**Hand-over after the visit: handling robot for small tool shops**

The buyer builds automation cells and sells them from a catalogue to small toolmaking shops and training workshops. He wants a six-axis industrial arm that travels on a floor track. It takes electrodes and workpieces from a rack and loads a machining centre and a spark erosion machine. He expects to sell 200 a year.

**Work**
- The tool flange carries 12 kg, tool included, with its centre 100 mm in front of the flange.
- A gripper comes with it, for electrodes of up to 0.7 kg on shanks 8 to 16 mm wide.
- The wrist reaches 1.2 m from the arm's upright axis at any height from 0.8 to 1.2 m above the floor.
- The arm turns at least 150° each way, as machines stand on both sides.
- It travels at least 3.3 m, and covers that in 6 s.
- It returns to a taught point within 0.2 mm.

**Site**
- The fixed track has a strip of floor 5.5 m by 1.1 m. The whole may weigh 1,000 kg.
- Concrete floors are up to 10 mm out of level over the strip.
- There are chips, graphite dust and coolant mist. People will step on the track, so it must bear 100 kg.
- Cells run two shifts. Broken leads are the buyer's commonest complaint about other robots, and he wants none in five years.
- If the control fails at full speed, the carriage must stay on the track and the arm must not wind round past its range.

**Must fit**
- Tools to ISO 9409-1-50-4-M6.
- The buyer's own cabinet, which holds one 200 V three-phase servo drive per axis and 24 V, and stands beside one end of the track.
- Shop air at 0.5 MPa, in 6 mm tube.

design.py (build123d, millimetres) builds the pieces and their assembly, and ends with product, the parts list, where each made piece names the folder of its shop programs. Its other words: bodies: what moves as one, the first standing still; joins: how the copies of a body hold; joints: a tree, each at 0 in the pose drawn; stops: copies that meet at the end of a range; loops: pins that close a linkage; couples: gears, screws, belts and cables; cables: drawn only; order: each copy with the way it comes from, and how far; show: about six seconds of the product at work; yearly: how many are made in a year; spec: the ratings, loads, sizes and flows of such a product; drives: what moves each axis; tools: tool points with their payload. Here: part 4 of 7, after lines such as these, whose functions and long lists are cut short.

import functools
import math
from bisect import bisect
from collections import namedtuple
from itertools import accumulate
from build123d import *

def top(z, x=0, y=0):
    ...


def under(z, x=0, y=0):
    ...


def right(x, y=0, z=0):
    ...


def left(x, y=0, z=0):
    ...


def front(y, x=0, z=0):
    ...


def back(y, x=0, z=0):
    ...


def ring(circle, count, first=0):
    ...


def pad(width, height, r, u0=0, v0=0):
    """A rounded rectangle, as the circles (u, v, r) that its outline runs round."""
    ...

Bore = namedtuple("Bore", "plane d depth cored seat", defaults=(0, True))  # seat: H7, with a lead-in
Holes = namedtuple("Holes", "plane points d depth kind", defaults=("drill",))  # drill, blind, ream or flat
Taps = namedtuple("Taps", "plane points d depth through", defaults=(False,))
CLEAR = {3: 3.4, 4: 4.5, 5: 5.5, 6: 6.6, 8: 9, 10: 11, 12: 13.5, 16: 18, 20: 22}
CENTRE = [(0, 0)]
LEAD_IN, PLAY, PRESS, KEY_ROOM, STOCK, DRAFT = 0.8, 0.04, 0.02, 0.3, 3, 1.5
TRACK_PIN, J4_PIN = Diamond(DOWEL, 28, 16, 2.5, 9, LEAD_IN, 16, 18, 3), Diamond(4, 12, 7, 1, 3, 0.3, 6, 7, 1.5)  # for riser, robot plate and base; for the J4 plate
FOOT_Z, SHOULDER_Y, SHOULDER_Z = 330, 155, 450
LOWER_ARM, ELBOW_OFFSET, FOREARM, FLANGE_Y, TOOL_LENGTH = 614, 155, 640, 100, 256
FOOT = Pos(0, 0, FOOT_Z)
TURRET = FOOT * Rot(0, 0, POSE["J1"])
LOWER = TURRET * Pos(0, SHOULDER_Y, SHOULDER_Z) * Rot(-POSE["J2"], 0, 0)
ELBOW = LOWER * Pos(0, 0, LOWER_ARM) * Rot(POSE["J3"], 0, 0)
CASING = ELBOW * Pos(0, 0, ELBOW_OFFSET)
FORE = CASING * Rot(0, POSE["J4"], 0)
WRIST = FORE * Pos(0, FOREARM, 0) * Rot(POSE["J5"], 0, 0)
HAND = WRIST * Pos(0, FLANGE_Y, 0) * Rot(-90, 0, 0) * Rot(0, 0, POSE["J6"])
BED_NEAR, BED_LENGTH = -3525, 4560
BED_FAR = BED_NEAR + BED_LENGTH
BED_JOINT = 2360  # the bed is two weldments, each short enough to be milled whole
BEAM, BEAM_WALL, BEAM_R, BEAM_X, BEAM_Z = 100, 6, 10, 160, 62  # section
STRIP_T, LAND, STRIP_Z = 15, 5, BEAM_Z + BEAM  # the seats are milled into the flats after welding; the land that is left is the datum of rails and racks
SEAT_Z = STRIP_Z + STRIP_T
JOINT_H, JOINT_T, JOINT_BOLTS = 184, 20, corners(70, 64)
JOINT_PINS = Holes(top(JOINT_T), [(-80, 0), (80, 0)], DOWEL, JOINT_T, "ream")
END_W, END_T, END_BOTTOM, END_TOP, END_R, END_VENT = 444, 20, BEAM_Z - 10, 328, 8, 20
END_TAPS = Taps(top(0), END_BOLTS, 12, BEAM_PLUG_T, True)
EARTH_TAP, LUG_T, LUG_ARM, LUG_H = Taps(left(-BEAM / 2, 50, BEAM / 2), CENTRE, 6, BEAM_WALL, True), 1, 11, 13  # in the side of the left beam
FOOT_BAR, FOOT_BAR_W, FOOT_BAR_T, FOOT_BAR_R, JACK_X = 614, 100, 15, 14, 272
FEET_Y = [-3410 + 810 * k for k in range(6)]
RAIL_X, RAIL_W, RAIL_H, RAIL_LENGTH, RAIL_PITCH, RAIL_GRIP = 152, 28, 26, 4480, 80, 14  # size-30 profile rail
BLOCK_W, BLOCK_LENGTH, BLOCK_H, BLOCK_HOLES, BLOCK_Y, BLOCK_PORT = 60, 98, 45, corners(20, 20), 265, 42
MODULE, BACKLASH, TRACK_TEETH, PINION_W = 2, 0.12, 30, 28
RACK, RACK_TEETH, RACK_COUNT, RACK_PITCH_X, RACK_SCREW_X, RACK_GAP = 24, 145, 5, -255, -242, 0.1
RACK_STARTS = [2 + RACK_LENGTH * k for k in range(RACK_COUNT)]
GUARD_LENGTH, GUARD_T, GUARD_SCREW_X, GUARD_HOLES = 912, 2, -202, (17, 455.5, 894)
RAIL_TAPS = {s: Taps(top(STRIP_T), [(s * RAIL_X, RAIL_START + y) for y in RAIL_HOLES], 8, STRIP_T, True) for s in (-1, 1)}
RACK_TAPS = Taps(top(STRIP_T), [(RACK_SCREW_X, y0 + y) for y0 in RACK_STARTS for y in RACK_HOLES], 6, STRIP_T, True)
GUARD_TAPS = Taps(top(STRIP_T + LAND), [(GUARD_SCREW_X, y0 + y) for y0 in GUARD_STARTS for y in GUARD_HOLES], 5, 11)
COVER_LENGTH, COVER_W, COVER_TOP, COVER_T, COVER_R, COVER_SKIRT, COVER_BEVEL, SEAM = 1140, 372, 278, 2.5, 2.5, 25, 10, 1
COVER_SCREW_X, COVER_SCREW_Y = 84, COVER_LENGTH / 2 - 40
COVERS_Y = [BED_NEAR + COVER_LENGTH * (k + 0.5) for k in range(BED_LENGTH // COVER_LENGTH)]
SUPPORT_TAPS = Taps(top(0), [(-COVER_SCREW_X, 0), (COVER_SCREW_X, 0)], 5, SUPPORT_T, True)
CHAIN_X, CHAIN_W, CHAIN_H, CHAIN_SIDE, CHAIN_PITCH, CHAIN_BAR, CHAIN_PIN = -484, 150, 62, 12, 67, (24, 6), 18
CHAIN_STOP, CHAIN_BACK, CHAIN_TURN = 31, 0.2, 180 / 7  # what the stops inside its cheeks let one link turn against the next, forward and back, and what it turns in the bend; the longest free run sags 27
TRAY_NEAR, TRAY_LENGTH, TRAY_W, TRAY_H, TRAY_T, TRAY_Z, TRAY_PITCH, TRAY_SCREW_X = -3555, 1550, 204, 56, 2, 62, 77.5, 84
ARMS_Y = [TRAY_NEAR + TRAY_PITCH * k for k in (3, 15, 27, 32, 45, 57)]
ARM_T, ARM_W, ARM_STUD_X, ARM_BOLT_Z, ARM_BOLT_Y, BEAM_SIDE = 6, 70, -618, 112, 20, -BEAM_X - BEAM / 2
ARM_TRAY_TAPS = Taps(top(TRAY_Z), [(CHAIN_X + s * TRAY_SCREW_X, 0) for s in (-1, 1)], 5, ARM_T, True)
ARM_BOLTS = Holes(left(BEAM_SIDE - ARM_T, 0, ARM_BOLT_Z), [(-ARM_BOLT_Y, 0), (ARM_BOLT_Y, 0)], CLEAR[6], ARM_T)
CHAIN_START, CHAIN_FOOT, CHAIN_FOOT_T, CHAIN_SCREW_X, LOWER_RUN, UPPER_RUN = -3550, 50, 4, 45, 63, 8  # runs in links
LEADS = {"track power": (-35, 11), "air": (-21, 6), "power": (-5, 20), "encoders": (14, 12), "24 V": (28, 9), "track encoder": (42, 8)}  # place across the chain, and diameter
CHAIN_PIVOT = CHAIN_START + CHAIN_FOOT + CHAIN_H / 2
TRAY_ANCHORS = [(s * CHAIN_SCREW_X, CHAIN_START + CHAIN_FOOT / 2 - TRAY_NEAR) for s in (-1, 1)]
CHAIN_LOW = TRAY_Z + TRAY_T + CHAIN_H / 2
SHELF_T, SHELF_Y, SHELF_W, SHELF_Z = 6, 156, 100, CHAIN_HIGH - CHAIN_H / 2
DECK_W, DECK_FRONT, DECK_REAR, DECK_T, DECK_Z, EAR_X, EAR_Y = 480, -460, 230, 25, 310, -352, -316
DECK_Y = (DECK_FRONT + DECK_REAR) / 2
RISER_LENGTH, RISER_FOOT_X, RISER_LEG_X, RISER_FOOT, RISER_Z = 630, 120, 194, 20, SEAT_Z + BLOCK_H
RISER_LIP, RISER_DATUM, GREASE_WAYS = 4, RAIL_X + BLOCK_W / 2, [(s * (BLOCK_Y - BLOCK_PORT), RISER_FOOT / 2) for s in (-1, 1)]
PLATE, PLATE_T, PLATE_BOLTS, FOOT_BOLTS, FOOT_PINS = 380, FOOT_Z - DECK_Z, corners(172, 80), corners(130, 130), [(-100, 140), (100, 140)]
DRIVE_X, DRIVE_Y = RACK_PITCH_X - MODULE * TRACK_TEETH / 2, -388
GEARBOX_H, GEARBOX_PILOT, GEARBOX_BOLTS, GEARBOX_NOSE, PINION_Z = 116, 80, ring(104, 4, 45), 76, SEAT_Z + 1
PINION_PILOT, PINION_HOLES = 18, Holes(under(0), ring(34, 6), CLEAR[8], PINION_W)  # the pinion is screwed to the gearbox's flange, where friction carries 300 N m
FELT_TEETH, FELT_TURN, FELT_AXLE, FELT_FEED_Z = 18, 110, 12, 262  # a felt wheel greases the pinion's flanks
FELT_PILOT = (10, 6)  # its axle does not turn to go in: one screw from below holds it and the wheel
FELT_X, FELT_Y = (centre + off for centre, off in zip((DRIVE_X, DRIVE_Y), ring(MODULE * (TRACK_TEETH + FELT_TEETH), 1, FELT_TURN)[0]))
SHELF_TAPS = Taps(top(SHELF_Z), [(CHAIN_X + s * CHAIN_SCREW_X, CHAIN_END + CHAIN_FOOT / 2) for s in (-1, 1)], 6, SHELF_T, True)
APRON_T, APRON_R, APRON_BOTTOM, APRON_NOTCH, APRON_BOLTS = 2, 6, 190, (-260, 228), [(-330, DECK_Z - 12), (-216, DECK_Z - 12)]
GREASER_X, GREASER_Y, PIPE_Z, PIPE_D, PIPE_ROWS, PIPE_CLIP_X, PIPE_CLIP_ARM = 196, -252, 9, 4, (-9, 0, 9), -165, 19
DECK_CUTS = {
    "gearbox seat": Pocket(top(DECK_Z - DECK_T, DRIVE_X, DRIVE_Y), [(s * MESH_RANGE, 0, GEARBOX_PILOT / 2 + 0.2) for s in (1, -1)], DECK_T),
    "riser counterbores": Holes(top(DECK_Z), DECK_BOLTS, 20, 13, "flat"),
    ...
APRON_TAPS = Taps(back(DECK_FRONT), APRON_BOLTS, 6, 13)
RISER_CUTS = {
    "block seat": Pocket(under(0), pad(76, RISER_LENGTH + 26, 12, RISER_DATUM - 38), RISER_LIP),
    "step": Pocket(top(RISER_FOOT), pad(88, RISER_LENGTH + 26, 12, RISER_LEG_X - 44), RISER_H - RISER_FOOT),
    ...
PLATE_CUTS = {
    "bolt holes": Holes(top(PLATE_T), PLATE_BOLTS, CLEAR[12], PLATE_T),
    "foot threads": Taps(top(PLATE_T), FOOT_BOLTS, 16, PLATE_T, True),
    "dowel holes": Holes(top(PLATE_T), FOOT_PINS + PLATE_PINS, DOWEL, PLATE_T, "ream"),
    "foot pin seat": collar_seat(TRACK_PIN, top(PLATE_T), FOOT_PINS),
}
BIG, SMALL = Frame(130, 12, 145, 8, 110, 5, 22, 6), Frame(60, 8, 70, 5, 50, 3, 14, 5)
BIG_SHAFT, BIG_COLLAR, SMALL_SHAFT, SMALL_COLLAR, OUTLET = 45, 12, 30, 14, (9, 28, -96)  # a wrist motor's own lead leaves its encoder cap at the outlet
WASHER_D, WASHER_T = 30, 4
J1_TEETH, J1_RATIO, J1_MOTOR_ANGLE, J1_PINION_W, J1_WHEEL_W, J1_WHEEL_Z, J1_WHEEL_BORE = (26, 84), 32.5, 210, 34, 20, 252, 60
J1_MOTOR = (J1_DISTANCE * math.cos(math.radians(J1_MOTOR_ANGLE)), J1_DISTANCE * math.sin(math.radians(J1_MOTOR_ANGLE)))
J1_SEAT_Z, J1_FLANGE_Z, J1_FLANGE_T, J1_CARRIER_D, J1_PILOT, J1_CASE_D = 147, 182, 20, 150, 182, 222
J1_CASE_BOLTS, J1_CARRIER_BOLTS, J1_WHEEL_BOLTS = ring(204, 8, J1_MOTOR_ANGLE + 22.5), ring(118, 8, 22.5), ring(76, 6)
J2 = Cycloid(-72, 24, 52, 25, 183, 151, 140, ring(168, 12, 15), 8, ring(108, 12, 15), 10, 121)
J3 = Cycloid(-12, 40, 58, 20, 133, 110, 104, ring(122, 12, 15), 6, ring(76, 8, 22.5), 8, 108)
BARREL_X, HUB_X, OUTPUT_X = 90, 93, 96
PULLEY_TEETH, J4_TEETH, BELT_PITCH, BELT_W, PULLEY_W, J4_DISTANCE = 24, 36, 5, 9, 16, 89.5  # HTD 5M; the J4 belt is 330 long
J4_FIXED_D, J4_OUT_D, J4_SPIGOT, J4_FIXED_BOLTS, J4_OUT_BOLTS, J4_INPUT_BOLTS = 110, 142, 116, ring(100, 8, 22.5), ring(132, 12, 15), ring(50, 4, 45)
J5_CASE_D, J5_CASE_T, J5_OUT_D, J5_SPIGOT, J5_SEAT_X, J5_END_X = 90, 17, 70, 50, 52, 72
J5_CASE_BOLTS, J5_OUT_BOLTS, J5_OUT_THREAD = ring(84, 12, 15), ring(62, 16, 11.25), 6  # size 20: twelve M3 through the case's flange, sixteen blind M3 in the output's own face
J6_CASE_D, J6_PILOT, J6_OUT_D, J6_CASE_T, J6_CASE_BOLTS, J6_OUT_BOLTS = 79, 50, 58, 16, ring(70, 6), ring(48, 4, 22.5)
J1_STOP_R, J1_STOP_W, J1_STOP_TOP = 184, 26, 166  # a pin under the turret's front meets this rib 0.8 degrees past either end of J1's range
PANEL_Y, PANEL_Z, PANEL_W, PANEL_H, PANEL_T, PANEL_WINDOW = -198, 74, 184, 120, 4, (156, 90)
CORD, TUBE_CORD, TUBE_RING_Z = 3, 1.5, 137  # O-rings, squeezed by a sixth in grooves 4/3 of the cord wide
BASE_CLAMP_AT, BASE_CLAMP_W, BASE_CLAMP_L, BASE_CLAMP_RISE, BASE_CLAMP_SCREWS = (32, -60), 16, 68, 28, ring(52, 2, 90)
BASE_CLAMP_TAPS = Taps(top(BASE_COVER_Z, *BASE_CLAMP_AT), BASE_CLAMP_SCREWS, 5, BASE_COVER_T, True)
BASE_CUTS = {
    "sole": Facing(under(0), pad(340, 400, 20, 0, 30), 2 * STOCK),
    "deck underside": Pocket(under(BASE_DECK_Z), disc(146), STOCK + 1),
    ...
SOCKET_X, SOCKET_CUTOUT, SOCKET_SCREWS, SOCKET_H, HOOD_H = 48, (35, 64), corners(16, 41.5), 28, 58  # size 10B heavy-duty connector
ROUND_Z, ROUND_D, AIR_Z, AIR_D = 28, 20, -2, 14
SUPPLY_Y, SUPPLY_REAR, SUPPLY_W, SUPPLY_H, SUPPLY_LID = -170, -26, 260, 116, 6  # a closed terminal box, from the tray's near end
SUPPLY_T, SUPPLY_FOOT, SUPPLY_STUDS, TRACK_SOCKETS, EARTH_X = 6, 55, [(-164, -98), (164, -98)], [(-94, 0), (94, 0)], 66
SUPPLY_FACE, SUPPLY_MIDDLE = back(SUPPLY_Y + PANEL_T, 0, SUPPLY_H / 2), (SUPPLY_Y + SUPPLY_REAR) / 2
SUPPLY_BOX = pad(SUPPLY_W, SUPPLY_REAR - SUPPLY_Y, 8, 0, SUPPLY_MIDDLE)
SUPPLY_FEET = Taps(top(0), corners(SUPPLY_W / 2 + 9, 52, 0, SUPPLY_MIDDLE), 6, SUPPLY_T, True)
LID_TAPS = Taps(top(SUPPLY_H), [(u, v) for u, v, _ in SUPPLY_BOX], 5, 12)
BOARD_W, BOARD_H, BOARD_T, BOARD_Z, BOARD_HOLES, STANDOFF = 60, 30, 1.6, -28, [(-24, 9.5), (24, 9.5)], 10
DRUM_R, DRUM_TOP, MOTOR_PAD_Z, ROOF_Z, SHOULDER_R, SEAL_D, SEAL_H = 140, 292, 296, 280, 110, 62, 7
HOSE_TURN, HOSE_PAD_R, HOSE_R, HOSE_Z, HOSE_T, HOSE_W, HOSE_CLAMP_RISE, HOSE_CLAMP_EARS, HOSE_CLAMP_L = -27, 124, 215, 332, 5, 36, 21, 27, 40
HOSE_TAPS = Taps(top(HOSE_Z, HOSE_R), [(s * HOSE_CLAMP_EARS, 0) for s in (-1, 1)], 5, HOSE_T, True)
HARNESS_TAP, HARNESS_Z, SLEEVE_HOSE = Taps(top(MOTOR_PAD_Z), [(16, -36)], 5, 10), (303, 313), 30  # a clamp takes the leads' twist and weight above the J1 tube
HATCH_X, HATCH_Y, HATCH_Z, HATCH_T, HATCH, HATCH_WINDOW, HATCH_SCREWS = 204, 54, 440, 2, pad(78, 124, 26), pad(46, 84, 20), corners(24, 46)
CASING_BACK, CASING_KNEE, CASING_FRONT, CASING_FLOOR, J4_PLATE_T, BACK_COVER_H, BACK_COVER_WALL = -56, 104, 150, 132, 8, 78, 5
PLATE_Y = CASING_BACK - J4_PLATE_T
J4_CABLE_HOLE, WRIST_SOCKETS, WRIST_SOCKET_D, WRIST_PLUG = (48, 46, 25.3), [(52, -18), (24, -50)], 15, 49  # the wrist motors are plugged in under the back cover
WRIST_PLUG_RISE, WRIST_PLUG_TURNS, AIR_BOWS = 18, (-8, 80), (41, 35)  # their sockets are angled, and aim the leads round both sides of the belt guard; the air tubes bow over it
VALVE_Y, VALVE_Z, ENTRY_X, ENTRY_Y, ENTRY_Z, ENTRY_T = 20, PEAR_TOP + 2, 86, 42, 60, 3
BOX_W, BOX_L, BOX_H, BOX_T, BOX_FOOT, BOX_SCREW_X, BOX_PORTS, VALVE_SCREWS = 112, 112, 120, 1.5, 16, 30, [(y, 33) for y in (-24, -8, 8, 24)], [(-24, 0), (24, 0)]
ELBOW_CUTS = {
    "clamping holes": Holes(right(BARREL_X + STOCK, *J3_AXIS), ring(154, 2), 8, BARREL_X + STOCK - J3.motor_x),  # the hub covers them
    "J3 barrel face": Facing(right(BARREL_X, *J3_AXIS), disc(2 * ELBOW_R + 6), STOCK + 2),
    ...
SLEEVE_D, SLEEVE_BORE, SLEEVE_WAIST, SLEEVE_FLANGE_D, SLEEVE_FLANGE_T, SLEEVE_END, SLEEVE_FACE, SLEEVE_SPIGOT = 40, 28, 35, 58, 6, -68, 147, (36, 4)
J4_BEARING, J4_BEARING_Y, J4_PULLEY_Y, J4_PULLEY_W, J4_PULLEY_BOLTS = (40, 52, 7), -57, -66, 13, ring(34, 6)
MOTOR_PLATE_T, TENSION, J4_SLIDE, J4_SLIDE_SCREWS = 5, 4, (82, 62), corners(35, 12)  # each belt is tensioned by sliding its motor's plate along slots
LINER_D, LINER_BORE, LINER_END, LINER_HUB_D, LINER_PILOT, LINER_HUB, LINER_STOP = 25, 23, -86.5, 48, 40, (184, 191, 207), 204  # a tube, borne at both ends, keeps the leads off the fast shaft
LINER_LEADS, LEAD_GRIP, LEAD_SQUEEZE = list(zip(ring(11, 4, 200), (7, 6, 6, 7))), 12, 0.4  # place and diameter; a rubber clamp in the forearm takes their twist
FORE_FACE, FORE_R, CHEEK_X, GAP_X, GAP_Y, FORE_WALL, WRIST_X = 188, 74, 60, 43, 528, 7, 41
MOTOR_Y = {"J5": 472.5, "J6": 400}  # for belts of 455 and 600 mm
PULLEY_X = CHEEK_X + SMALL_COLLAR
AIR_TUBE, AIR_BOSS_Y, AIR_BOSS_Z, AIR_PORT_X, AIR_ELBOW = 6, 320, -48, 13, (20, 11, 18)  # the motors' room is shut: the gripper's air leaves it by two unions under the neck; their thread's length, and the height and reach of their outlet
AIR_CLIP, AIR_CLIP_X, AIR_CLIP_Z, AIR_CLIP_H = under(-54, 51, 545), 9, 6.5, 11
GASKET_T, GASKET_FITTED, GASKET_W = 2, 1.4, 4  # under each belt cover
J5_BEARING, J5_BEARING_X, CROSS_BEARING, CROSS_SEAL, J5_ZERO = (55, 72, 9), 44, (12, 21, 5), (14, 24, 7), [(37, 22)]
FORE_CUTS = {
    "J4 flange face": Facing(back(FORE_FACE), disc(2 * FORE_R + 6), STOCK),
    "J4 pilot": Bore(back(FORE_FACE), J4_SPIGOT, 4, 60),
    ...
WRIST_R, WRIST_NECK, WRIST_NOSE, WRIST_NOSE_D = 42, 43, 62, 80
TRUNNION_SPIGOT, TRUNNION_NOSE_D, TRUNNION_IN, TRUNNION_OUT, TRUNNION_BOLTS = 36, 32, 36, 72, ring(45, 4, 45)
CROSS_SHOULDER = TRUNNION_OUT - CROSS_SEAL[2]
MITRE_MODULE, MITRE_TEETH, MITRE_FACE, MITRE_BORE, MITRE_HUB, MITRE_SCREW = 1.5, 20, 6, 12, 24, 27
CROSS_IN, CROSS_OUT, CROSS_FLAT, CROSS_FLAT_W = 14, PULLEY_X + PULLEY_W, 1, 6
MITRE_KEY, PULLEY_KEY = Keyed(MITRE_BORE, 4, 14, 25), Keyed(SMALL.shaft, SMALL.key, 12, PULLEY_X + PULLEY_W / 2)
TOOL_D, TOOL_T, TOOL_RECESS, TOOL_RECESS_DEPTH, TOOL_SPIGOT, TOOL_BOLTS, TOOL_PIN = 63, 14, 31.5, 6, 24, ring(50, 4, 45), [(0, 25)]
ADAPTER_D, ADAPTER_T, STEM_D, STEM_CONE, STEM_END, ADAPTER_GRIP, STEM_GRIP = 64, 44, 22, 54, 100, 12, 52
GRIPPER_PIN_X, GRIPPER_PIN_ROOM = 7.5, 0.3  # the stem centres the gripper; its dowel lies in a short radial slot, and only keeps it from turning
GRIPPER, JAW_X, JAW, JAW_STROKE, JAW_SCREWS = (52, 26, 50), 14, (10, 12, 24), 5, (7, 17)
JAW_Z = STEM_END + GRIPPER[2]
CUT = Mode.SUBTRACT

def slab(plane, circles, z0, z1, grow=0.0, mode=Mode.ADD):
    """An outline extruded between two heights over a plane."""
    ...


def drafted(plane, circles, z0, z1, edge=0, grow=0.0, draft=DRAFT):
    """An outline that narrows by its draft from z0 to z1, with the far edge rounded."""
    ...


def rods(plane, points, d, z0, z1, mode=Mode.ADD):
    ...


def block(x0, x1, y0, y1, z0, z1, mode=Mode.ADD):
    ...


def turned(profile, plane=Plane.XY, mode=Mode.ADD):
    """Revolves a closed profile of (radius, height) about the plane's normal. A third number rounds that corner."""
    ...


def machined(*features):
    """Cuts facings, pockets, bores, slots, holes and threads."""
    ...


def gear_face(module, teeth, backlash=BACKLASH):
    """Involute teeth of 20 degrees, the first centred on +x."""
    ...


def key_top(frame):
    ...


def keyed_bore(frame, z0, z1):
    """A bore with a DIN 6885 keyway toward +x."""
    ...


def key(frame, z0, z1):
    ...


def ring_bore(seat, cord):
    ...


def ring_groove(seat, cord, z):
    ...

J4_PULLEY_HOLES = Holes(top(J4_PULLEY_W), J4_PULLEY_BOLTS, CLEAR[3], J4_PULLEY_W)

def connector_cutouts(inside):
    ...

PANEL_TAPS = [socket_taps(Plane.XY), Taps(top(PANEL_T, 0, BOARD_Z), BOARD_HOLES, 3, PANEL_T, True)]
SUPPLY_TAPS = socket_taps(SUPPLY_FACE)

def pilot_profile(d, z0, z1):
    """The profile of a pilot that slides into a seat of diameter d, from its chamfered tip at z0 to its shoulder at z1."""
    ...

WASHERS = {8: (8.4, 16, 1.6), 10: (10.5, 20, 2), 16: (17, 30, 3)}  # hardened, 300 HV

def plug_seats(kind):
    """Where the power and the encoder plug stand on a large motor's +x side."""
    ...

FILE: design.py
def make_felt_wheel():
    with BuildPart() as p:
        extrude(gear_face(MODULE, FELT_TEETH), RACK, dir=(0, 0, 1))
        rods(Plane.XY, CENTRE, FELT_AXLE + 0.1, 0, RACK, CUT)
    return p.part


def make_felt_axle():
    """A sleeve under the deck, in which the grease runs down beside the screw. The wheel's underside is z = 0; the wheel slides off that way."""
    r, bore, deck = FELT_AXLE / 2, CLEAR[6] / 2, DECK_Z - DECK_T - PINION_Z
    pilot, tip = (FELT_PILOT[0] - PLAY) / 2, deck + FELT_PILOT[1] - 1
    with BuildPart() as p:
        rods(right(0, 0, FELT_FEED_Z - PINION_Z), CENTRE, 8, bore, 14)  # grease inlet
        turned([(bore, -0.1), (r, -0.1), (r, RACK + 0.1), (12, RACK + 0.1), (12, RACK + 2), (r, RACK + 2), (r, deck - 6), (r + 1.5, deck - 6), (r + 1.5, deck), (pilot, deck), (pilot, tip - 0.5), (pilot - 0.5, tip), (bore, tip)])
    return p.part


def make_gearbox_input():
    with BuildPart() as p:
        rods(Plane.XY, CENTRE, 40, 40.1, GEARBOX_H - BIG_COLLAR)
        with Locations(under(GEARBOX_H)):
            add(keyed_shaft_room(), mode=CUT)
    return p.part


def keyed_shaft_room():
    """The bore that takes a large motor's shaft, with the motor's face at z = 0. Key 6 h9 in a keyway 6 D10 to DIN 6885: 0.03 to 0.11 of play."""
    with BuildPart() as p:
        rods(Plane.XY, CENTRE, BIG.shaft - PLAY, BIG_COLLAR, BIG_SHAFT + 1)
        block(0, key_top(BIG) + KEY_ROOM, -BIG.key / 2, BIG.key / 2, BIG_COLLAR, BIG_SHAFT + 1)
    return p.part


J1_RING_Z, RING_IN = 202, 5
J1_CARRIER_TAPS = Taps(under(J1_SEAT_Z), J1_CARRIER_BOLTS, 10, 20)
J1_SLEEVE_TAPS = Taps(top(J1_WHEEL_Z), J1_WHEEL_BOLTS, 6, 12, True)


def make_j1_reducer_case():
    low, pilot = J1_FLANGE_Z - J1_FLANGE_T, (J1_PILOT - PLAY) / 2
    with BuildPart() as p:
        turned([(76.05, 155), (88, 155), (88, low), (J1_CASE_D / 2, low), (J1_CASE_D / 2, J1_FLANGE_Z), (pilot, J1_FLANGE_Z), (pilot, 209), (pilot - 1, 210), (76.05, 210), (76.05, 196.05), (83, 196.05), (83, 169.95), (76.05, 169.95)])
        ring_groove(J1_PILOT, CORD, J1_RING_Z)
        rods(Plane.XY, J1_CASE_BOLTS, CLEAR[10], low, J1_FLANGE_Z, CUT)
    return p.part


def make_j1_reducer_carrier():
    r = (J1_CARRIER_D - PLAY) / 2
    with BuildPart() as p:
        turned([(34, J1_SEAT_Z), (r - 1, J1_SEAT_Z), (r, J1_SEAT_Z + 1), (r, 154), (76, 154), (76, 170), (82.5, 170), (82.5, 196), (76, 196), (76, 216), (34, 216), (34, 200.05), (42, 200.05), (42, 185.95), (34, 185.95)])
        machined(J1_CARRIER_TAPS)
    return p.part


def make_j1_reducer_input():
    spigot = (J1_WHEEL_BORE - PLAY) / 2
    with BuildPart() as p:
        turned([(27, 152), (33.95, 152), (33.95, 186), (41.5, 186), (41.5, 200), (33.95, 200), (33.95, J1_WHEEL_Z - 20), (31, J1_WHEEL_Z - 20), (31, J1_WHEEL_Z - 12), (46, J1_WHEEL_Z - 12), (46, J1_WHEEL_Z), (spigot, J1_WHEEL_Z), (spigot, J1_WHEEL_Z + 6), (27, J1_WHEEL_Z + 6)])
        machined(J1_SLEEVE_TAPS)
    return p.part


def make_cycloid_case(unit):
    """The J2 and J3 reducers lie along z as along the arm's x."""
    pilot, bore, end = (unit.pilot - PLAY) / 2, unit.out_d / 2 - 8, unit.seat + unit.flange
    with BuildPart() as p:
        turned([(bore + 0.05, unit.rear), (pilot - 1, unit.rear), (pilot, unit.rear + 1), (pilot, unit.seat), (unit.case_d / 2, unit.seat), (unit.case_d / 2, end), (bore + 0.05, end),
                (bore + 0.05, end - 5.95), (bore + 7, end - 5.95), (bore + 7, unit.rear + 9.95), (bore + 0.05, unit.rear + 9.95)])
        ring_groove(unit.pilot, CORD, unit.rear + RING_IN)
        rods(Plane.XY, unit.case_bolts, CLEAR[unit.case_bolt], unit.seat, end, CUT)
    return p.part


def output_taps(unit):
    return Taps(top(OUTPUT_X), unit.out_bolts, unit.out_bolt, 2 * unit.out_bolt)


def make_cycloid_output(unit):
    r, bore, end = (unit.out_d - PLAY) / 2, unit.out_d / 2 - 8, unit.seat + unit.flange
    with BuildPart() as p:
        turned([(10.05, unit.rear), (bore, unit.rear), (bore, unit.rear + 10), (bore + 6.5, unit.rear + 10), (bore + 6.5, end - 6), (bore, end - 6), (bore, end + 1), (r, end + 1), (r, OUTPUT_X - 1), (r - 1, OUTPUT_X), (10.05, OUTPUT_X)])
        machined(output_taps(unit))
    return p.part


def input_end(unit):
    return unit.motor_x + BIG_SHAFT + (94 if unit is J2 else 44)


def make_cycloid_input(unit):
    start, step = unit.motor_x + BIG_COLLAR, unit.motor_x + BIG_SHAFT + 5
    with BuildPart() as p:
        turned([(3.3, start), (18, start), (18, step), (10, step), (10, input_end(unit)), (3.3, input_end(unit))])
        with Locations((0, 0, unit.motor_x)):
            add(keyed_shaft_room(), mode=CUT)
    return p.part


def make_j4_reducer_fixed():
    """The J4 unit lies along z as along the forearm's y."""
    r, z = (J4_FIXED_D - PLAY) / 2, SLEEVE_FACE
    with BuildPart() as p:
        turned([(30.05, z), (r - 0.5, z), (r, z + 0.5), (r, z + 22), (r + 4, z + 22), (r + 4, z + 32), (r, z + 32), (r, z + 36), (30.05, z + 36), (30.05, z + 30.05), (34, z + 30.05), (34, z + 17.95), (30.05, z + 17.95)])
        machined(J4_FIXED_TAPS)
    return p.part


J4_FIXED_TAPS, J4_INPUT_TAPS, J4_OUT_T = Taps(under(SLEEVE_FACE), J4_FIXED_BOLTS, 5, 12), Taps(under(SLEEVE_FACE), J4_INPUT_BOLTS, 3, 8), 26


def make_j4_reducer_output():
    r, spigot, z = (J4_FIXED_D - PLAY) / 2 + 0.05, (J4_SPIGOT - PLAY) / 2, SLEEVE_FACE
    with BuildPart() as p:
        turned([(r, FORE_FACE - J4_OUT_T), (J4_OUT_D / 2, FORE_FACE - J4_OUT_T), (J4_OUT_D / 2, FORE_FACE), (spigot, FORE_FACE), (spigot, LINER_HUB[1]), (LINER_PILOT / 2, LINER_HUB[1]), (LINER_PILOT / 2, LINER_HUB[0]), (r, LINER_HUB[0]),
                (r, z + 32.05), (r + 4.2, z + 32.05), (r + 4.2, z + 21.95), (r, z + 21.95)])
        rods(Plane.XY, J4_OUT_BOLTS, CLEAR[5], FORE_FACE - J4_OUT_T, FORE_FACE, CUT)
    return p.part


def make_j4_wave_generator():
    z = SLEEVE_FACE
    with BuildPart() as p:
        turned([(SLEEVE_BORE / 2, z), (30, z), (30, z + 18), (33.5, z + 18), (33.5, z + 30), (30, z + 30), (30, z + 36), (SLEEVE_BORE / 2, z + 36)])
        machined(Bore(under(z), SLEEVE_SPIGOT[0], SLEEVE_SPIGOT[1] + 1), J4_INPUT_TAPS)
    return p.part


def make_j5_reducer_case():
    """The J5 unit lies along z as along the forearm's -x. Its case closes the side of the input."""
    r, bore, end = (J5_CASE_D - PLAY) / 2, J5_OUT_D / 2 + 0.05, J5_SEAT_X + J5_CASE_T
    with BuildPart() as p:
        turned([(bore, J5_SEAT_X), (r, J5_SEAT_X), (r, end), (38, end), (38, J5_END_X), (10.05, J5_END_X), (10.05, 66.05), (bore, 66.05), (bore, 61.05), (bore + 3, 61.05), (bore + 3, 54.95), (bore, 54.95)])
        rods(Plane.XY, J5_CASE_BOLTS, CLEAR[3], J5_SEAT_X, end, CUT)
    return p.part


J5_OUT_TAPS = Taps(under(WRIST_X), J5_OUT_BOLTS, 3, J5_OUT_THREAD)


def make_j5_reducer_output():
    r, spigot = J5_OUT_D / 2, pilot_profile(J5_SPIGOT, WRIST_X - 2, WRIST_X)
    with BuildPart() as p:
        turned([(0, spigot[0][1]), *spigot, (r, WRIST_X), (r, 55), (r + 2.5, 55), (r + 2.5, 61), (r, 61), (r, 66), (21.05, 66), (21.05, 47.95), (0, 47.95)])
        machined(J5_OUT_TAPS)
    return p.part


def make_j5_wave_generator():
    r = (SMALL.shaft - PLAY) / 2
    with BuildPart() as p:
        turned([(0, 48), (21, 48), (21, 66), (10, 66), (10, PULLEY_X), (r, PULLEY_X), (r, PULLEY_X + PULLEY_W), (0, PULLEY_X + PULLEY_W)])
        key(SMALL, PULLEY_X + 2, PULLEY_X + PULLEY_W - 2)
        block(-r, CROSS_FLAT - SMALL.shaft / 2, -r, r, PULLEY_X + 3, PULLEY_X + PULLEY_W, CUT)
    return p.part


J6_FACE = FLANGE_Y - TOOL_T
J6_OUT_TAPS = Taps(top(J6_FACE), J6_OUT_BOLTS, 4, 9)


def make_j6_reducer_case():
    """The J6 unit lies along z as along the wrist's y."""
    pilot, bore, end = (J6_PILOT - PLAY) / 2, J6_OUT_D / 2 + 0.05, WRIST_NOSE + J6_CASE_T
    with BuildPart() as p:
        turned([(9.05, WRIST_NOSE - 12), (pilot, WRIST_NOSE - 12), (pilot, WRIST_NOSE), (J6_CASE_D / 2, WRIST_NOSE), (J6_CASE_D / 2, end), (bore, end), (bore, end - 2.95), (bore + 2, end - 2.95), (bore + 2, end - 9.05),
                (bore, end - 9.05), (bore, WRIST_NOSE + 4), (19.5, WRIST_NOSE + 4), (19.5, WRIST_NOSE - 6.05), (9.05, WRIST_NOSE - 6.05)])
        rods(Plane.XY, J6_CASE_BOLTS, CLEAR[4], WRIST_NOSE, end, CUT)
    return p.part


def make_j6_reducer_output():
    r, end = J6_OUT_D / 2, WRIST_NOSE + J6_CASE_T
    with BuildPart() as p:
        turned([(0, WRIST_NOSE + 4.05), (r, WRIST_NOSE + 4.05), (r, end - 9), (r + 1.6, end - 9), (r + 1.6, end - 3), (r, end - 3), (r, J6_FACE), (0, J6_FACE)])
        machined(Bore(top(J6_FACE), TOOL_SPIGOT, 4), J6_OUT_TAPS)
    return p.part


def make_j6_wave_generator():
    r = MITRE_BORE / 2
    with BuildPart() as p:
        turned([(0, CROSS_IN), (r, CROSS_IN), (r, TRUNNION_IN), (9, TRUNNION_IN), (9, WRIST_NOSE - 6), (19, WRIST_NOSE - 6), (19, WRIST_NOSE + 4), (0, WRIST_NOSE + 4)])
        block(-r, CROSS_FLAT - r, -r, r, MITRE_SCREW - 3, MITRE_SCREW + 3, CUT)
        key(MITRE_KEY, MITRE_KEY.z - MITRE_KEY.length / 2, MITRE_KEY.z + MITRE_KEY.length / 2)
    return p.part


MITRE_TAP = Taps(left(-MITRE_HUB / 2, 0, MITRE_SCREW), CENTRE, 4, MITRE_HUB / 2 - 5, True)


def make_key(k):
    """DIN 6885 form A, lying on z = 0 along y."""
    with BuildPart() as p:
        with BuildSketch():
            SlotOverall(k.length, k.key, rotation=90)
        extrude(amount=k.key)
    return p.part

def make_mitre_gear():
    """The pitch cone's apex is the origin; the first tooth is centred on +x."""
    r, cone = MITRE_MODULE * MITRE_TEETH / 2, MITRE_MODULE * MITRE_TEETH / math.sqrt(2)
    base, inner, s = cone * math.cos(math.radians(20)), 1 - MITRE_FACE / cone, math.sqrt(0.5)
    involute = lambda v: math.tan(a := math.acos(min(base / v, 1))) - a
    half = lambda h: ((math.pi * MITRE_MODULE / 2 - 1.5 * BACKLASH) / (2 * cone) + involute(cone) - involute(cone + h)) * (cone + h)
    heights = [MITRE_MODULE * k for k in (-1.6, -0.8, -0.4, 0, 0.5, 1)]
    heel = [Vector(r + h * s, side * half(h), r - h * s) for side in (-1, 1) for h in heights[::-side]]
    tooth = Solid.make_loft([Wire.make_polygon([v * k for v in heel]) for k in (1, inner)], ruled=True)
    root = (r - 1.25 * MITRE_MODULE * s, r + 1.25 * MITRE_MODULE * s)
    with BuildPart() as p:
        turned([(MITRE_BORE / 2, root[1] * inner + 1), (root[0] * inner - 1, root[1] * inner + 1), (root[0] * inner, root[1] * inner), root, (MITRE_HUB / 2, root[0] + root[1] - MITRE_HUB / 2),
                (MITRE_HUB / 2, TRUNNION_IN - 1), (7.3, TRUNNION_IN - 1), (7.3, TRUNNION_IN), (MITRE_BORE / 2, TRUNNION_IN)])
        with PolarLocations(0, MITRE_TEETH):
            add(tooth)
        keyed_bore(MITRE_KEY, 0, TRUNNION_IN)
        machined(MITRE_TAP)
    return p.part


def pulley_r(teeth):
    return teeth * BELT_PITCH / math.tau - 0.57


def pulley_teeth(teeth, width):
    rods(Plane.XY, CENTRE, 2 * pulley_r(teeth), 0, width)
    rods(Plane.XY, ring(2 * pulley_r(teeth) - 1.2, teeth), 3.1, 0, width, CUT)


PULLEY_R = pulley_r(PULLEY_TEETH)
PULLEY_TAP = Taps(left(-PULLEY_R, 0, PULLEY_W / 2), CENTRE, 4, PULLEY_R - 6, True)


def make_pulley(flanged):
    """Only the motors' pulleys have flanges: a belt is laid round one of them, and then slides onto the driven pulley from the side."""
    with BuildPart() as p:
        pulley_teeth(PULLEY_TEETH, PULLEY_W)
        for z in (0, PULLEY_W - 2.5) * flanged:
            rods(Plane.XY, CENTRE, 2 * PULLEY_R + 6, z, z + 2.5)
        keyed_bore(SMALL, 0, PULLEY_W)
        machined(PULLEY_TAP)
    return p.part


def make_j4_pulley():
    with BuildPart() as p:
        pulley_teeth(J4_TEETH, J4_PULLEY_W)
        machined(Bore(under(0), SLEEVE_BORE, J4_PULLEY_W, 0, False), Bore(under(0), SLEEVE_D + PLAY, J4_PULLEY_Y - SLEEVE_END, 0, False), J4_PULLEY_HOLES)
    return p.part


def make_belt(axis):
    span = [(0, 0, pulley_r(J4_TEETH)), (0, J4_DISTANCE, PULLEY_R)] if axis == "J4" else [(FOREARM, 0, PULLEY_R), (MOTOR_Y[axis], 0, PULLEY_R)]
    with BuildPart() as p:
        slab(Plane.XY, span, -BELT_W / 2, BELT_W / 2, 1.7)
        slab(Plane.XY, span, -BELT_W / 2, BELT_W / 2, 0, CUT)
    return p.part


def make_lip_seal(shaft, outside, width):
    """Its lip faces the grease, toward -z."""
    r, rim, wall = shaft / 2, outside / 2, (outside - shaft) / 6
    with BuildPart() as p:
        turned([(r, 1), (r + wall, 1), (r + wall, 4), (rim - wall, 4), (rim - wall, 0), (rim, 0), (rim, width), (r + 1, width), (r, 2.5)])
    return p.part


def make_supply_box():
    entry = front(SUPPLY_REAR, 0, CHAIN_LOW - TRAY_Z)
    with BuildPart() as p:
        slab(Plane.XY, SUPPLY_BOX, 0, SUPPLY_H)
        slab(Plane.XY, [(u, v, 8) for u, v in SUPPLY_FEET.points], 0, PANEL_T)
        slab(Plane.XY, SUPPLY_BOX, PANEL_T, SUPPLY_H, -PANEL_T, CUT)
        rods(Plane.XY, LID_TAPS.points, 14, PANEL_T, SUPPLY_H)
        slab(entry, pad(116, 40, 4, 22), 0, 12)  # split entry frame, which seals and grips each lead
        for x, d in (*LEADS.values(), (EARTH_X, 4)):
            rods(entry, [(-x, 0)], d + 0.4, -PANEL_T, 12, CUT)
        connector_cutouts(SUPPLY_FACE)
        rods(SUPPLY_FACE, TRACK_SOCKETS, ROUND_D + 0.4, 0, PANEL_T, CUT)
        rods(Plane.XY, SUPPLY_FEET.points, CLEAR[6], 0, PANEL_T, CUT)
        machined(SUPPLY_TAPS, LID_TAPS)
    return p.part


def make_supply_lid():
    with BuildPart() as p:
        add(drafted(Plane.XY, SUPPLY_BOX, SUPPLY_H, SUPPLY_H + SUPPLY_LID, 2))
        rods(LID_TAPS.plane, LID_TAPS.points, CLEAR[5], 0, SUPPLY_LID, CUT)
    return p.part


def make_socket():
    with BuildPart() as p:
        slab(Plane.XY, pad(43, 93, 4), 0, 4)
        slab(Plane.XY, pad(42, 72, 5), 4, SOCKET_H)
        slab(Plane.XY, pad(SOCKET_CUTOUT[0] - 1, SOCKET_CUTOUT[1] - 1, 3), -PANEL_T - 12, 0)
        rods(Plane.XY, SOCKET_SCREWS, CLEAR[4], 0, 4, CUT)
    return p.part


def make_hood():
    with BuildPart() as p:
        add(drafted(Plane.XY, pad(43, 73, 6), SOCKET_H, SOCKET_H + HOOD_H - 14, 8, draft=3))
        rods(Plane.XY, [(0, -8)], 28, SOCKET_H, SOCKET_H + HOOD_H)
        for s in (-1, 1):
            block(-24, 24, *sorted((s * 30, s * 37)), SOCKET_H, SOCKET_H + 10)  # latches
    return p.part


def make_bulkhead(d, length):
    """A panel connector or air union, without the nut that holds it behind the panel."""
    with BuildPart() as p:
        turned([(0, -PANEL_T - 12), (d / 2, -PANEL_T - 12), (d / 2, 0), (d / 2 + 3, 0), (d / 2 + 3, 5), (d / 2 + 1, 5), (d / 2 + 1, length - 8), (d / 2 - 2, length), (0, length)])
    return p.part


def make_air_elbow():
    """Screwed through a wall under z = 0. One tube plugs into the end of its thread, the other into its outlet, toward -y."""
    thread, height, reach = AIR_ELBOW
    with BuildPart() as p:
        with BuildSketch():
            RegularPolygon(8.5, 6, major_radius=False)
        extrude(amount=4)
        turned([(0, -thread), (AIR_D / 2, -thread), (AIR_D / 2, 0), (6.5, 0), (6.5, height + 7, 2), (0, height + 7)])
        rods(back(0, 0, height), CENTRE, 11, 0, reach)
    return p.part


def make_air_clip():
    """Round two tubes along y, with its screw between them; its foot keeps it off the belt cover."""
    thick = 2 * (AIR_CLIP_H - AIR_CLIP_Z)
    with BuildPart() as p:
        slab(front(0, 0, AIR_CLIP_Z), pad(2 * AIR_CLIP_X + thick, thick, 2), -6, 6)
        rods(Plane.XY, CENTRE, 11, 0, AIR_CLIP_Z)
        rods(front(0, 0, AIR_CLIP_Z), ring(2 * AIR_CLIP_X, 2), AIR_TUBE, -6, 6, CUT)
        rods(Plane.XY, CENTRE, CLEAR[4], 0, AIR_CLIP_H, CUT)
    return p.part


def make_lead_clamp():
    """In the liner's mouth, along z as along the forearm's y."""
    r, end = (LINER_BORE + LEAD_SQUEEZE) / 2, LINER_HUB[2]
    with BuildPart() as p:
        turned([(0, end - LEAD_GRIP), (r, end - LEAD_GRIP), (r, end), (r + 3, end), (r + 3, end + 2), (0, end + 2)])
        for (u, v), d in LINER_LEADS:
            rods(Plane.XY, [(-u, v)], d, end - LEAD_GRIP, end + 2, CUT)
    return p.part


def make_wrist_connector():
    """An angled push-pull socket in the J4 plate with its straight plug, which is slim enough to be threaded through the liner. The lead leaves toward +y."""
    r = WRIST_SOCKET_D / 2
    with BuildPart() as p:
        turned([(0, -J4_PLATE_T - 12), (r, -J4_PLATE_T - 12), (r, 0), (r + 1.5, 0), (r + 1.5, 2), (r, 2), (r, WRIST_PLUG_RISE), (0, WRIST_PLUG_RISE)])
        turned([(0, -r - 2), (r + 1, -r - 2), (r + 1, 12), (r, 12), (r, WRIST_PLUG - 8), (r - 2.5, WRIST_PLUG), (0, WRIST_PLUG)], front(0, 0, WRIST_PLUG_RISE))
    return p.part


def make_bulkhead_nut(d):
    with BuildPart() as p:
        with BuildSketch():
            RegularPolygon(d / 2 + 2, 6, major_radius=False)
            Circle(d / 2, mode=CUT)
        extrude(amount=4)
    return p.part


def make_earth_lug():
    with BuildPart() as p:
        slab(Plane.XY, [(0, LUG_ARM, 2.5), (0, 0, 6)], 0, LUG_T)
        rods(Plane.XY, [(0, LUG_ARM)], 4.6, LUG_T, LUG_H)
        rods(Plane.XY, CENTRE, 6.4, 0, LUG_T, CUT)
    return p.part


def make_spacer():
    with BuildPart() as p:
        with BuildSketch():
            RegularPolygon(2.75, 6, major_radius=False)
        extrude(amount=STANDOFF)
        rods(Plane.XY, CENTRE, 3, -PANEL_T, 0)
        rods(Plane.XY, CENTRE, 3, STANDOFF - 7, STANDOFF, CUT)
    return p.part


def make_grommet(g, t, leads=()):
    """For a wall that lies between z = 0 and t."""
    with BuildPart() as p:
        turned([(g.bore / 2, -g.lip), (g.hole / 2, -g.lip), (g.hole / 2 + g.lip / 2, 0), (g.hole / 2, 0), (g.hole / 2, t), (g.rim / 2, t), (g.rim / 2, t + g.lip, g.lip / 2), (g.bore / 2, t + g.lip)])
        for x, d in leads:
            rods(Plane.XY, [(x, 0)], d, -g.lip, t + g.lip, CUT)
    return p.part


def make_valve():
    with BuildPart() as p:
        block(-32, 32, -30, 30, 0, 6)
        block(-16, 16, -30, 30, 6, 40)
        block(-12, 12, -14, 14, 40, 84)  # coil
        rods(right(16), BOX_PORTS, 10, 0, 6)
        rods(Plane.XY, VALVE_SCREWS, CLEAR[4], 0, 6, CUT)
    return p.part


def make_grease_block():
    with BuildPart() as p:
        block(-8, 8, -28, 28, 0, 16)
        rods(right(0), [(y, PIPE_Z) for y in PIPE_ROWS], 8, -24, 0)
        rods(right(0), [(y, PIPE_Z) for y in PIPE_ROWS[::2]], 8, 0, 18)
        turned([(0, 16), (4, 16), (4, 20), (2.2, 22), (3.2, 25), (2, 28), (0, 28)])  # nipple
        rods(Plane.XY, [(0, -20), (0, 20)], CLEAR[5], 0, 16, CUT)
    return p.part


GRIPPER_TAP = Taps(under(3), CENTRE, 8, 16)
JAW_TAPS = Taps(right(JAW[0] / 2), [(0, z) for z in JAW_SCREWS], 4, JAW[0], True)


def make_gripper_body():
    (w, d, h), reach = GRIPPER, JAW_X + JAW_STROKE + JAW[0] / 2
    with BuildPart() as p:
        slab(Plane.XY, pad(w, d, 3), 0, h)
        block(-reach, reach, -JAW[1] / 2 - 0.05, JAW[1] / 2 + 0.05, h - 12, h, CUT)
        block(JAW[0] / 2 + JAW_STROKE - JAW_X, JAW_X - JAW_STROKE - JAW[0] / 2, -10, 10, h - 6, h)
        block(-reach, reach, -9.05, 9.05, h - 12.05, h - 5.95, CUT)
        rods(left(-w / 2), [(0, -12), (0, -26)], 9, 0, 9)  # push-in fittings
        machined(Bore(under(0), STEM_D, 3), GRIPPER_TAP, Holes(under(3), [(GRIPPER_PIN_X, 0)], 3, 4))
    return p.part


def make_gripper_jaw():
    w, d, h = JAW
    with BuildPart() as p:
        block(-w / 2, w / 2, -d / 2, d / 2, -5.9, h)
        block(-w / 2, w / 2, 0.15, d / 2, -12, 0)
        block(-JAW_X - JAW_STROKE - 2, w / 2, 0.15, 9, -12, -6)  # its rack, beside that of the other jaw
        machined(JAW_TAPS)
    return p.part

# ================================================================ where everything sits

at = lambda frame, plane: frame * plane.location
HERE, FLIP = Pos(), Rot(180, 0, 0)
BED, DECK = Pos(0, BED_NEAR, 0), Pos(0, 0, DECK_Z)
JOINT_PLATES = [at(BED, side(BED_JOINT, 0, BEAM_Z + BEAM / 2)) for side in (back, front)]
JACKS = [Pos(s * JACK_X, y, 0) for y in FEET_Y for s in (-1, 1)]
SUPPORTS = [Pos(0, y + s * COVER_SCREW_Y, COVER_TOP - COVER_T) for s in (-1, 1, 0) for y in COVERS_Y]  # the middle ones let a cover bear a person
RISERS = [Pos(0, DECK_Y, RISER_Z) * Rot(0, 0, turn) for turn in (180, 0)]
BLOCKS = [Pos(s * RAIL_X, DECK_Y + e * BLOCK_Y, SEAT_Z) * Rot(0, 0, 90 + 90 * e) for s in (-1, 1) for e in (-1, 1)]
BRACKETS = [Pos(0, y, 0) for y in ARMS_Y]
TRAYS = [Pos(CHAIN_X, TRAY_NEAR + k * TRAY_LENGTH, TRAY_Z) for k in range(3)]
STUDS = [bracket * Pos(ARM_STUD_X, 0, 0) for bracket in BRACKETS] + [TRAYS[0] * Pos(u, v, -TRAY_Z) for u, v in SUPPLY_STUDS]
END_FACES = [front(BED_NEAR), back(BED_FAR)]
END_PLATES = [back(BED_NEAR).location, front(BED_FAR).location]
BEAM_PLUGS = [plate * Pos(s * BEAM_X, BEAM_Z + BEAM / 2, 0) for plate in END_PLATES for s in (-1, 1)]
DRIVE = Pos(DRIVE_X, DRIVE_Y, DECK_Z)
PINION_PHASE = math.degrees((BED_NEAR + RACK_STARTS[0] - DRIVE_Y) % (math.pi * MODULE) / (MODULE * TRACK_TEETH / 2))
DRIVE_OUT = DRIVE * Rot(0, 0, PINION_PHASE)
PINION, FELT = DRIVE_OUT * Pos(0, 0, PINION_Z - DECK_Z), Pos(FELT_X, FELT_Y, PINION_Z)
FELT_PHASE = FELT_TURN + 180 + (180 + (FELT_TURN - PINION_PHASE) * TRACK_TEETH) / FELT_TEETH
FELT_WASHER = FELT * Pos(0, 0, -0.1) * FLIP
GREASE_ELBOWS = [at(riser, right(DECK_W / 2, y, z)) * Rot(0, 0, 180 * (y > 0)) for riser in RISERS for y, z in GREASE_WAYS]
PANEL = at(FOOT, back(PANEL_Y, 0, PANEL_Z))
SUPPLY = at(TRAYS[0], SUPPLY_FACE)
PANELS = [PANEL, SUPPLY]
SOCKETS = [panel * Pos(s * SOCKET_X, 0, PANEL_T) for panel in PANELS for s in (-1, 1)]
SPACERS = [PANEL * Pos(u, BOARD_Z + v, 0) * Rot(0, 180, 0) for u, v in BOARD_HOLES]
BOARD = PANEL * Pos(0, BOARD_Z, -STANDOFF) * Rot(0, 180, 0)
J1_INPUT = TURRET * Rot(0, 0, J1_MOTOR_ANGLE + 180 / J1_TEETH[1])
J1_PIN = TURRET * Pos(0, J1_STOP_R, 0)
J1_SHAFT = TURRET * Pos(*J1_MOTOR, MOTOR_PAD_Z) * Rot(0, 0, J1_MOTOR_ANGLE - 180) * FLIP
HOSE_BRACKET = TURRET * Rot(0, 0, HOSE_TURN)
HOSE_CLAMP = at(HOSE_BRACKET, HOSE_TAPS.plane)
J2_CASE, J2_OUT = at(TURRET, right(0, SHOULDER_Y, SHOULDER_Z)), at(LOWER, right(0))
J3_CASE, J3_OUT = at(ELBOW, right(0)), at(LOWER, right(0, 0, LOWER_ARM))
J4_CASE, J4_OUT = at(CASING, front(0)), at(FORE, front(0))
J4_PLATE, J4_PULLEY = at(CASING, back(CASING_BACK)), at(CASING, back(J4_PULLEY_Y))
WRIST_CONNECTORS = [J4_PLATE * Pos(u, v, J4_PLATE_T) * Rot(0, 0, turn) for (u, v), turn in zip(WRIST_SOCKETS, WRIST_PLUG_TURNS)]
J5_CASE, J5_OUT, CROSS = at(FORE, left(0, FOREARM)), at(WRIST, left(0)), at(WRIST, right(0))
J6_CASE, J6_OUT = at(WRIST, front(0)), HAND * Pos(0, 0, -FLANGE_Y)
J6_INPUT = J6_CASE * Rot(0, 0, 180 / MITRE_TEETH)
MOTOR = {"Track": DRIVE * Pos(0, 0, GEARBOX_H) * Rot(0, 0, 90) * FLIP,
         "J1": TURRET * Pos(*J1_MOTOR, MOTOR_PAD_Z) * Rot(0, 0, 180) * FLIP,
         "J2": J2_CASE * Pos(0, 0, J2.motor_x) * Rot(0, 0, -90),
         "J3": J3_CASE * Pos(0, 0, J3.motor_x) * Rot(0, 0, 180),
         "J4": J4_PLATE * Pos(0, J4_DISTANCE, -MOTOR_PLATE_T) * Rot(0, 0, 180),
         "J5": at(FORE, left(-CHEEK_X, MOTOR_Y["J5"])) * Rot(0, 0, 180),
         "J6": at(FORE, right(CHEEK_X, MOTOR_Y["J6"])) * Rot(0, 0, 180)}
PLUGS = [at(MOTOR[axis], seat) for axis in ("Track", "J1", "J2", "J3") for seat in plug_seats("J3" if axis == "J3" else "Main")]
PULLEYS, DRIVEN_PULLEYS = [MOTOR[axis] * Pos(0, 0, SMALL_COLLAR) for axis in ("J5", "J6", "J4")], [frame * Pos(0, 0, PULLEY_X) for frame in (J5_CASE, CROSS)]
J1_WASHER = J1_SHAFT * Pos(0, 0, BIG_COLLAR + J1_PINION_W)
BELT_GASKETS = [at(FORE, left(-CHEEK_X)), at(FORE, right(CHEEK_X))]
BELT_COVERS = [gasket * Pos(0, 0, GASKET_FITTED) for gasket in BELT_GASKETS]
CROSS_BEARINGS = [CROSS * Pos(0, 0, z) for z in (TRUNNION_IN, CROSS_SHOULDER - CROSS_BEARING[2])]
BACK_COVER, VALVE_BOX = at(CASING, back(PLATE_Y)), at(CASING, top(VALVE_Z, 0, VALVE_Y))
ENTRY_PLATE, HATCH_PLATE = at(CASING, right(ENTRY_X, ENTRY_Y, ENTRY_Z)), at(LOWER, right(HATCH_X, HATCH_Y, HATCH_Z))
JAWS = [HAND * Rot(0, 0, turn) * Pos(JAW_X, 0, JAW_Z) for turn in (0, 180)]
across = lambda frame, place, heading: at(frame, Plane(place, z_dir=heading))
SLEEVE_TIES = [across(TURRET, *station) for station in (((16, -190, 310), (0.05, -0.1, -1)), ((44, -196, 243), (1, 0, -1)), ((104, -190, 216), (1, 0.1, 0)), ((169, -181, 291), (-0.14, 0.12, 1)))]
SHOULDER_LOOP = [((244, -31, 346), (0.7, 0.64, -0.32)), ((274, 23, 327), (0.22, 0.96, -0.16)), ((277, 88, 333), (-0.13, 0.93, 0.35)), ((260, 139, 371), (-0.39, 0.54, 0.75)), ((228, 155, 425), (-0.56, -0.05, 0.82))]
ELBOW_LOOP = [((238, -44, -136), (0.5, -0.52, 0.69)), ((265, -69, -69), (0.17, -0.08, 0.98)), ((267, -65, -18), (-0.08, 0.25, 0.97)), ((247, -29, 46), (-0.45, 0.62, 0.64)), ((197, 19, 77), (-0.82, 0.55, 0.16))]
HOSE_TIES = [across(CASING, *station) for station in ELBOW_LOOP[::2]]


def untwisted(plane, *stations):
    """Sections of a bundle at each (place, heading), each bent from the one before and not twisted. Their normals point back along it."""
    sections = []
    for place, heading in stations:
        normal = -Vector(heading).normalized()
        mitre = (plane.z_dir + normal).normalized()
        plane = Plane(place, plane.x_dir - mitre * (2 * plane.x_dir.dot(mitre)), normal)
        sections.append(plane)
    return sections


BASE_CLAMP = BASE_CLAMP_TAPS.plane.offset(BASE_CLAMP_RISE)
BASE_LOOP = untwisted(Plane.XY, ((0, 0, J1_SEAT_Z), (0, 0, -1)), ((-10, 1, 102), (-0.41, 0.15, -0.9)), ((-33, 25, 60), (-0.31, 0.73, -0.61)), ((-28, 75, 33), (0.46, 0.81, -0.25)),
                      ((15, 107, 27), (0.97, 0.22, 0)), ((71, 99, 28), (0.89, -0.46, 0)), ((106, 60, 28), (0.34, -0.94, -0.03)), ((111, 4, 31), (-0.07, -0.99, 0.12)), ((95, -36, 34), (-0.65, -0.76, 0.02)))
BASE_INSERT, *PANEL_BOW = untwisted(BASE_LOOP[-1], (BASE_CLAMP.from_local_coords((BASE_CLAMP_W / 2, 0)), (-1, 0, 0)),  # past the clamp the leads lie still, in a bow that lets the panel be drawn out
                                    ((-14, -48, 42), (-0.93, 0.13, 0.34)), ((-51, -59, 65), (-0.6, -0.6, 0.53)), ((-64, -86, 85), (-0.11, -0.86, 0.5)))
HARNESS_INSERTS = [TURRET * Pos(0, 0, HARNESS_Z[1]), at(FOOT, BASE_INSERT)]


def heads(frame, pattern, lift=0):
    """A place for a screw on each hole of a pattern, lift over its mouth."""
    return [at(frame, pattern.plane) * Pos(u, v, lift) for u, v in pattern.points]


def o_ring(seat, cord, place):
    return f"ORING {ring_bore(seat, cord):g}x{cord:g}", [place]


def motor_heads(axis, frame):
    return [MOTOR[axis] * Pos(u, v, -frame.flange) * FLIP for u, v in ring(frame.circle, 4, 45)]


def set_screw(frame, flat, length, z):
    return at(frame, left(-flat - length, 0, z))


LINKS, LYING = [Pos(CHAIN_X, CHAIN_PIVOT, CHAIN_LOW)], 40  # the first links never leave the tray


def chain_turns(shift=0):
    """The angle at each pivot when the bend has rolled on by so many links."""
    bent = lambda k: min(max(k - LOWER_RUN - shift + 1, 0), 180 / CHAIN_TURN) * CHAIN_TURN
    return [bent(k) - bent(k - 1) for k in range(LOWER_RUN + UPPER_RUN + round(180 / CHAIN_TURN))]


for turn in chain_turns()[1:]:
    LINKS.append(LINKS[-1] * Pos(0, CHAIN_PITCH, 0) * Rot(turn, 0, 0))
LAST_PIVOT = Pos(LINKS.pop().position)
LUGS = heads(FOOT, BASE_CUTS["earth thread"]) + heads(BED * Pos(-BEAM_X, 0, BEAM_Z), EARTH_TAP)
AIR_ELBOWS = heads(FORE, FORE_CUTS["air union threads"])[::-1]
STRIPS = BED * Pos(0, 0, STRIP_Z)
RISER_DOWELS = [place * Rot(0, 0, 90) * FLIP for place in heads(HERE, DECK_CUTS["riser dowel holes"], TRACK_PIN.sunk - DECK_T)]
PLATE_DOWELS, FOOT_DOWELS = heads(HERE, DECK_CUTS["robot plate dowel holes"], -TRACK_PIN.sunk), [FOOT * Pos(x, y, -TRACK_PIN.sunk) for x, y in FOOT_PINS]
DIAMOND_PINS = [pair[1] for pair in (RISER_DOWELS, PLATE_DOWELS, FOOT_DOWELS)]
J4_DOWELS = heads(CASING, ELBOW_CUTS["J4 plate dowel holes"], -J4_PIN.sunk)
# Screws are of class 10.9 or better and go in with thread locker. The grease plugs are taper plugs with sealant, and the flanges round a grease room get liquid gasket
# The rooms of J1 and J2 take 2.3 litres of NLGI 00 grease each, which covers the spur pair and the input shaft; that of J3 takes 0.38
STANDARD = {  # name: the standard part, and its places
    "Levelling nut": ("ISO4032 M20", [jack * Pos(0, 0, BEAM_Z) for jack in JACKS]),
    "Jacking nut": ("ISO4035 M20", [jack * Pos(0, 0, BEAM_Z - FOOT_BAR_T) * FLIP for jack in JACKS]),
    "Bed dowel": ("ISO2338 12x28", heads(JOINT_PLATES[1], JOINT_PINS, -JOINT_T - 16)),

    "Bed screw": ("ISO4762 M16x60", [JOINT_PLATES[1] * Pos(u, v, JOINT_T) for u, v in JOINT_BOLTS]),
    "Bed nut": ("ISO4032 M16", [JOINT_PLATES[0] * Pos(u, v, JOINT_T) for u, v in JOINT_BOLTS]),
    "End plate screw": ("ISO4762 M12x40", [p for plug in BEAM_PLUGS for p in heads(plug, END_TAPS, END_T)]),
    "Rail screw": ("ISO4762 M8x25", heads(STRIPS, RAIL_TAPS[-1], RAIL_GRIP) + heads(STRIPS, RAIL_TAPS[1], RAIL_GRIP)),
    "Rack screw": ("ISO4762 M6x35", heads(STRIPS, RACK_TAPS, RACK)),
    "Rack guard screw": ("ISO7380 M5x10", heads(STRIPS, GUARD_TAPS, GUARD_T)),
    "Cover screw": ("ISO7380 M5x8", [p for support in SUPPORTS[:-len(COVERS_Y)] for p in heads(support, SUPPORT_TAPS, COVER_T)]),
    "Tray bracket screw": ("ISO4762 M6x14", [p for bracket in BRACKETS for p in heads(bracket, ARM_BOLTS)]),
    "Tray screw": ("ISO7380 M5x8", [p for bracket in BRACKETS for p in heads(bracket, ARM_TRAY_TAPS, TRAY_T)]),
    "Tray stud": ("ROD M12x150", [foot * Pos(0, 0, 150) for foot in STUDS]),
    "Tray stud nut": ("ISO4035 M12", [foot * Pos(0, 0, TRAY_Z) for foot in STUDS]),
    "Tray jacking nut": ("ISO4032 M12", [foot * Pos(0, 0, TRAY_Z - ARM_T) * FLIP for foot in STUDS]),
    "Chain anchor screw": ("ISO4762 M6x25", [TRAYS[0] * Pos(u, v, TRAY_T + CHAIN_FOOT_T) for u, v in TRAY_ANCHORS]),
    "Chain anchor nut": ("ISO7040 M6", [TRAYS[0] * Pos(u, v, -SUPPLY_T) * FLIP for u, v in TRAY_ANCHORS]),
    "Supply box screw": ("ISO4762 M6x12", heads(TRAYS[0], SUPPLY_FEET, PANEL_T)),
    "Supply lid screw": ("ISO4762 M5x16", heads(TRAYS[0], LID_TAPS, SUPPLY_LID)),
    "Chain end screw": ("ISO4762 M6x10", heads(HERE, SHELF_TAPS, CHAIN_FOOT_T)),
    "Block screw": ("ISO4762 M8x30", [p for riser in RISERS for p in heads(riser, RISER_CUTS["block holes"])]),
    "Riser screw": ("ISO4762 M12x30", heads(HERE, DECK_CUTS["riser counterbores"], -DECK_CUTS["riser counterbores"].depth)),
    "Deck dowel": ("ISO2338 12x28", [RISER_DOWELS[0], PLATE_DOWELS[0]]),
    "Robot plate screw": ("ISO4762 M12x40", heads(DECK, PLATE_CUTS["bolt holes"])),
    "Robot dowel": ("ISO2338 12x28", [FOOT_DOWELS[0]]),
    "Foot washer": ("ISO7089 M16", heads(FOOT, BASE_CUTS["bolt holes"])),
    "Foot screw": ("ISO4762 M16x45", heads(FOOT, BASE_CUTS["bolt holes"], WASHERS[16][2])),
    "Gearbox screw": ("ISO4762 M8x35", [DRIVE * Pos(u, v, -DECK_T) * FLIP for u, v in GEARBOX_BOLTS]),
    "Backlash screw": ("ISO4026 M10x25", [left(DRIVE_X - (GEARBOX_PILOT - PLAY) / 2 - 25, DRIVE_Y, DECK_Z - DECK_T / 2).location]),
    "Track motor screw": ("ISO4762 M8x25", motor_heads("Track", BIG)),
    "Track pinion screw": ("ISO4762 M8x40", heads(PINION, PINION_HOLES)),
    "Felt axle screw": ("ISO4762 M6x130", [FELT_WASHER * Pos(0, 0, WASHER_T)]),
    "Pinion screw": ("ISO4762 M6x20", [J1_WASHER * Pos(0, 0, WASHER_T)]),
    "Pinion guard screw": ("ISO7380 M6x12", heads(HERE, APRON_TAPS, APRON_T)),
    "Chain bracket screw": ("ISO4762 M8x20", heads(HERE, DECK_CUTS["chain bracket threads"], SHELF_T)),
    "Grease block screw": ("ISO4762 M5x25", heads(HERE, DECK_CUTS["grease block threads"], 16)),
    "Pipe clip screw": ("ISO4762 M5x25", heads(HERE, DECK_CUTS["pipe clip thread"], 16)),
    "Panel screw": ("ISO4762 M5x12", heads(FOOT, BASE_CUTS["panel threads"], PANEL_T)),
    "Socket screw": ("ISO4762 M4x8", heads(PANEL, PANEL_TAPS[0], 4) + heads(TRAYS[0], SUPPLY_TAPS, 4)),
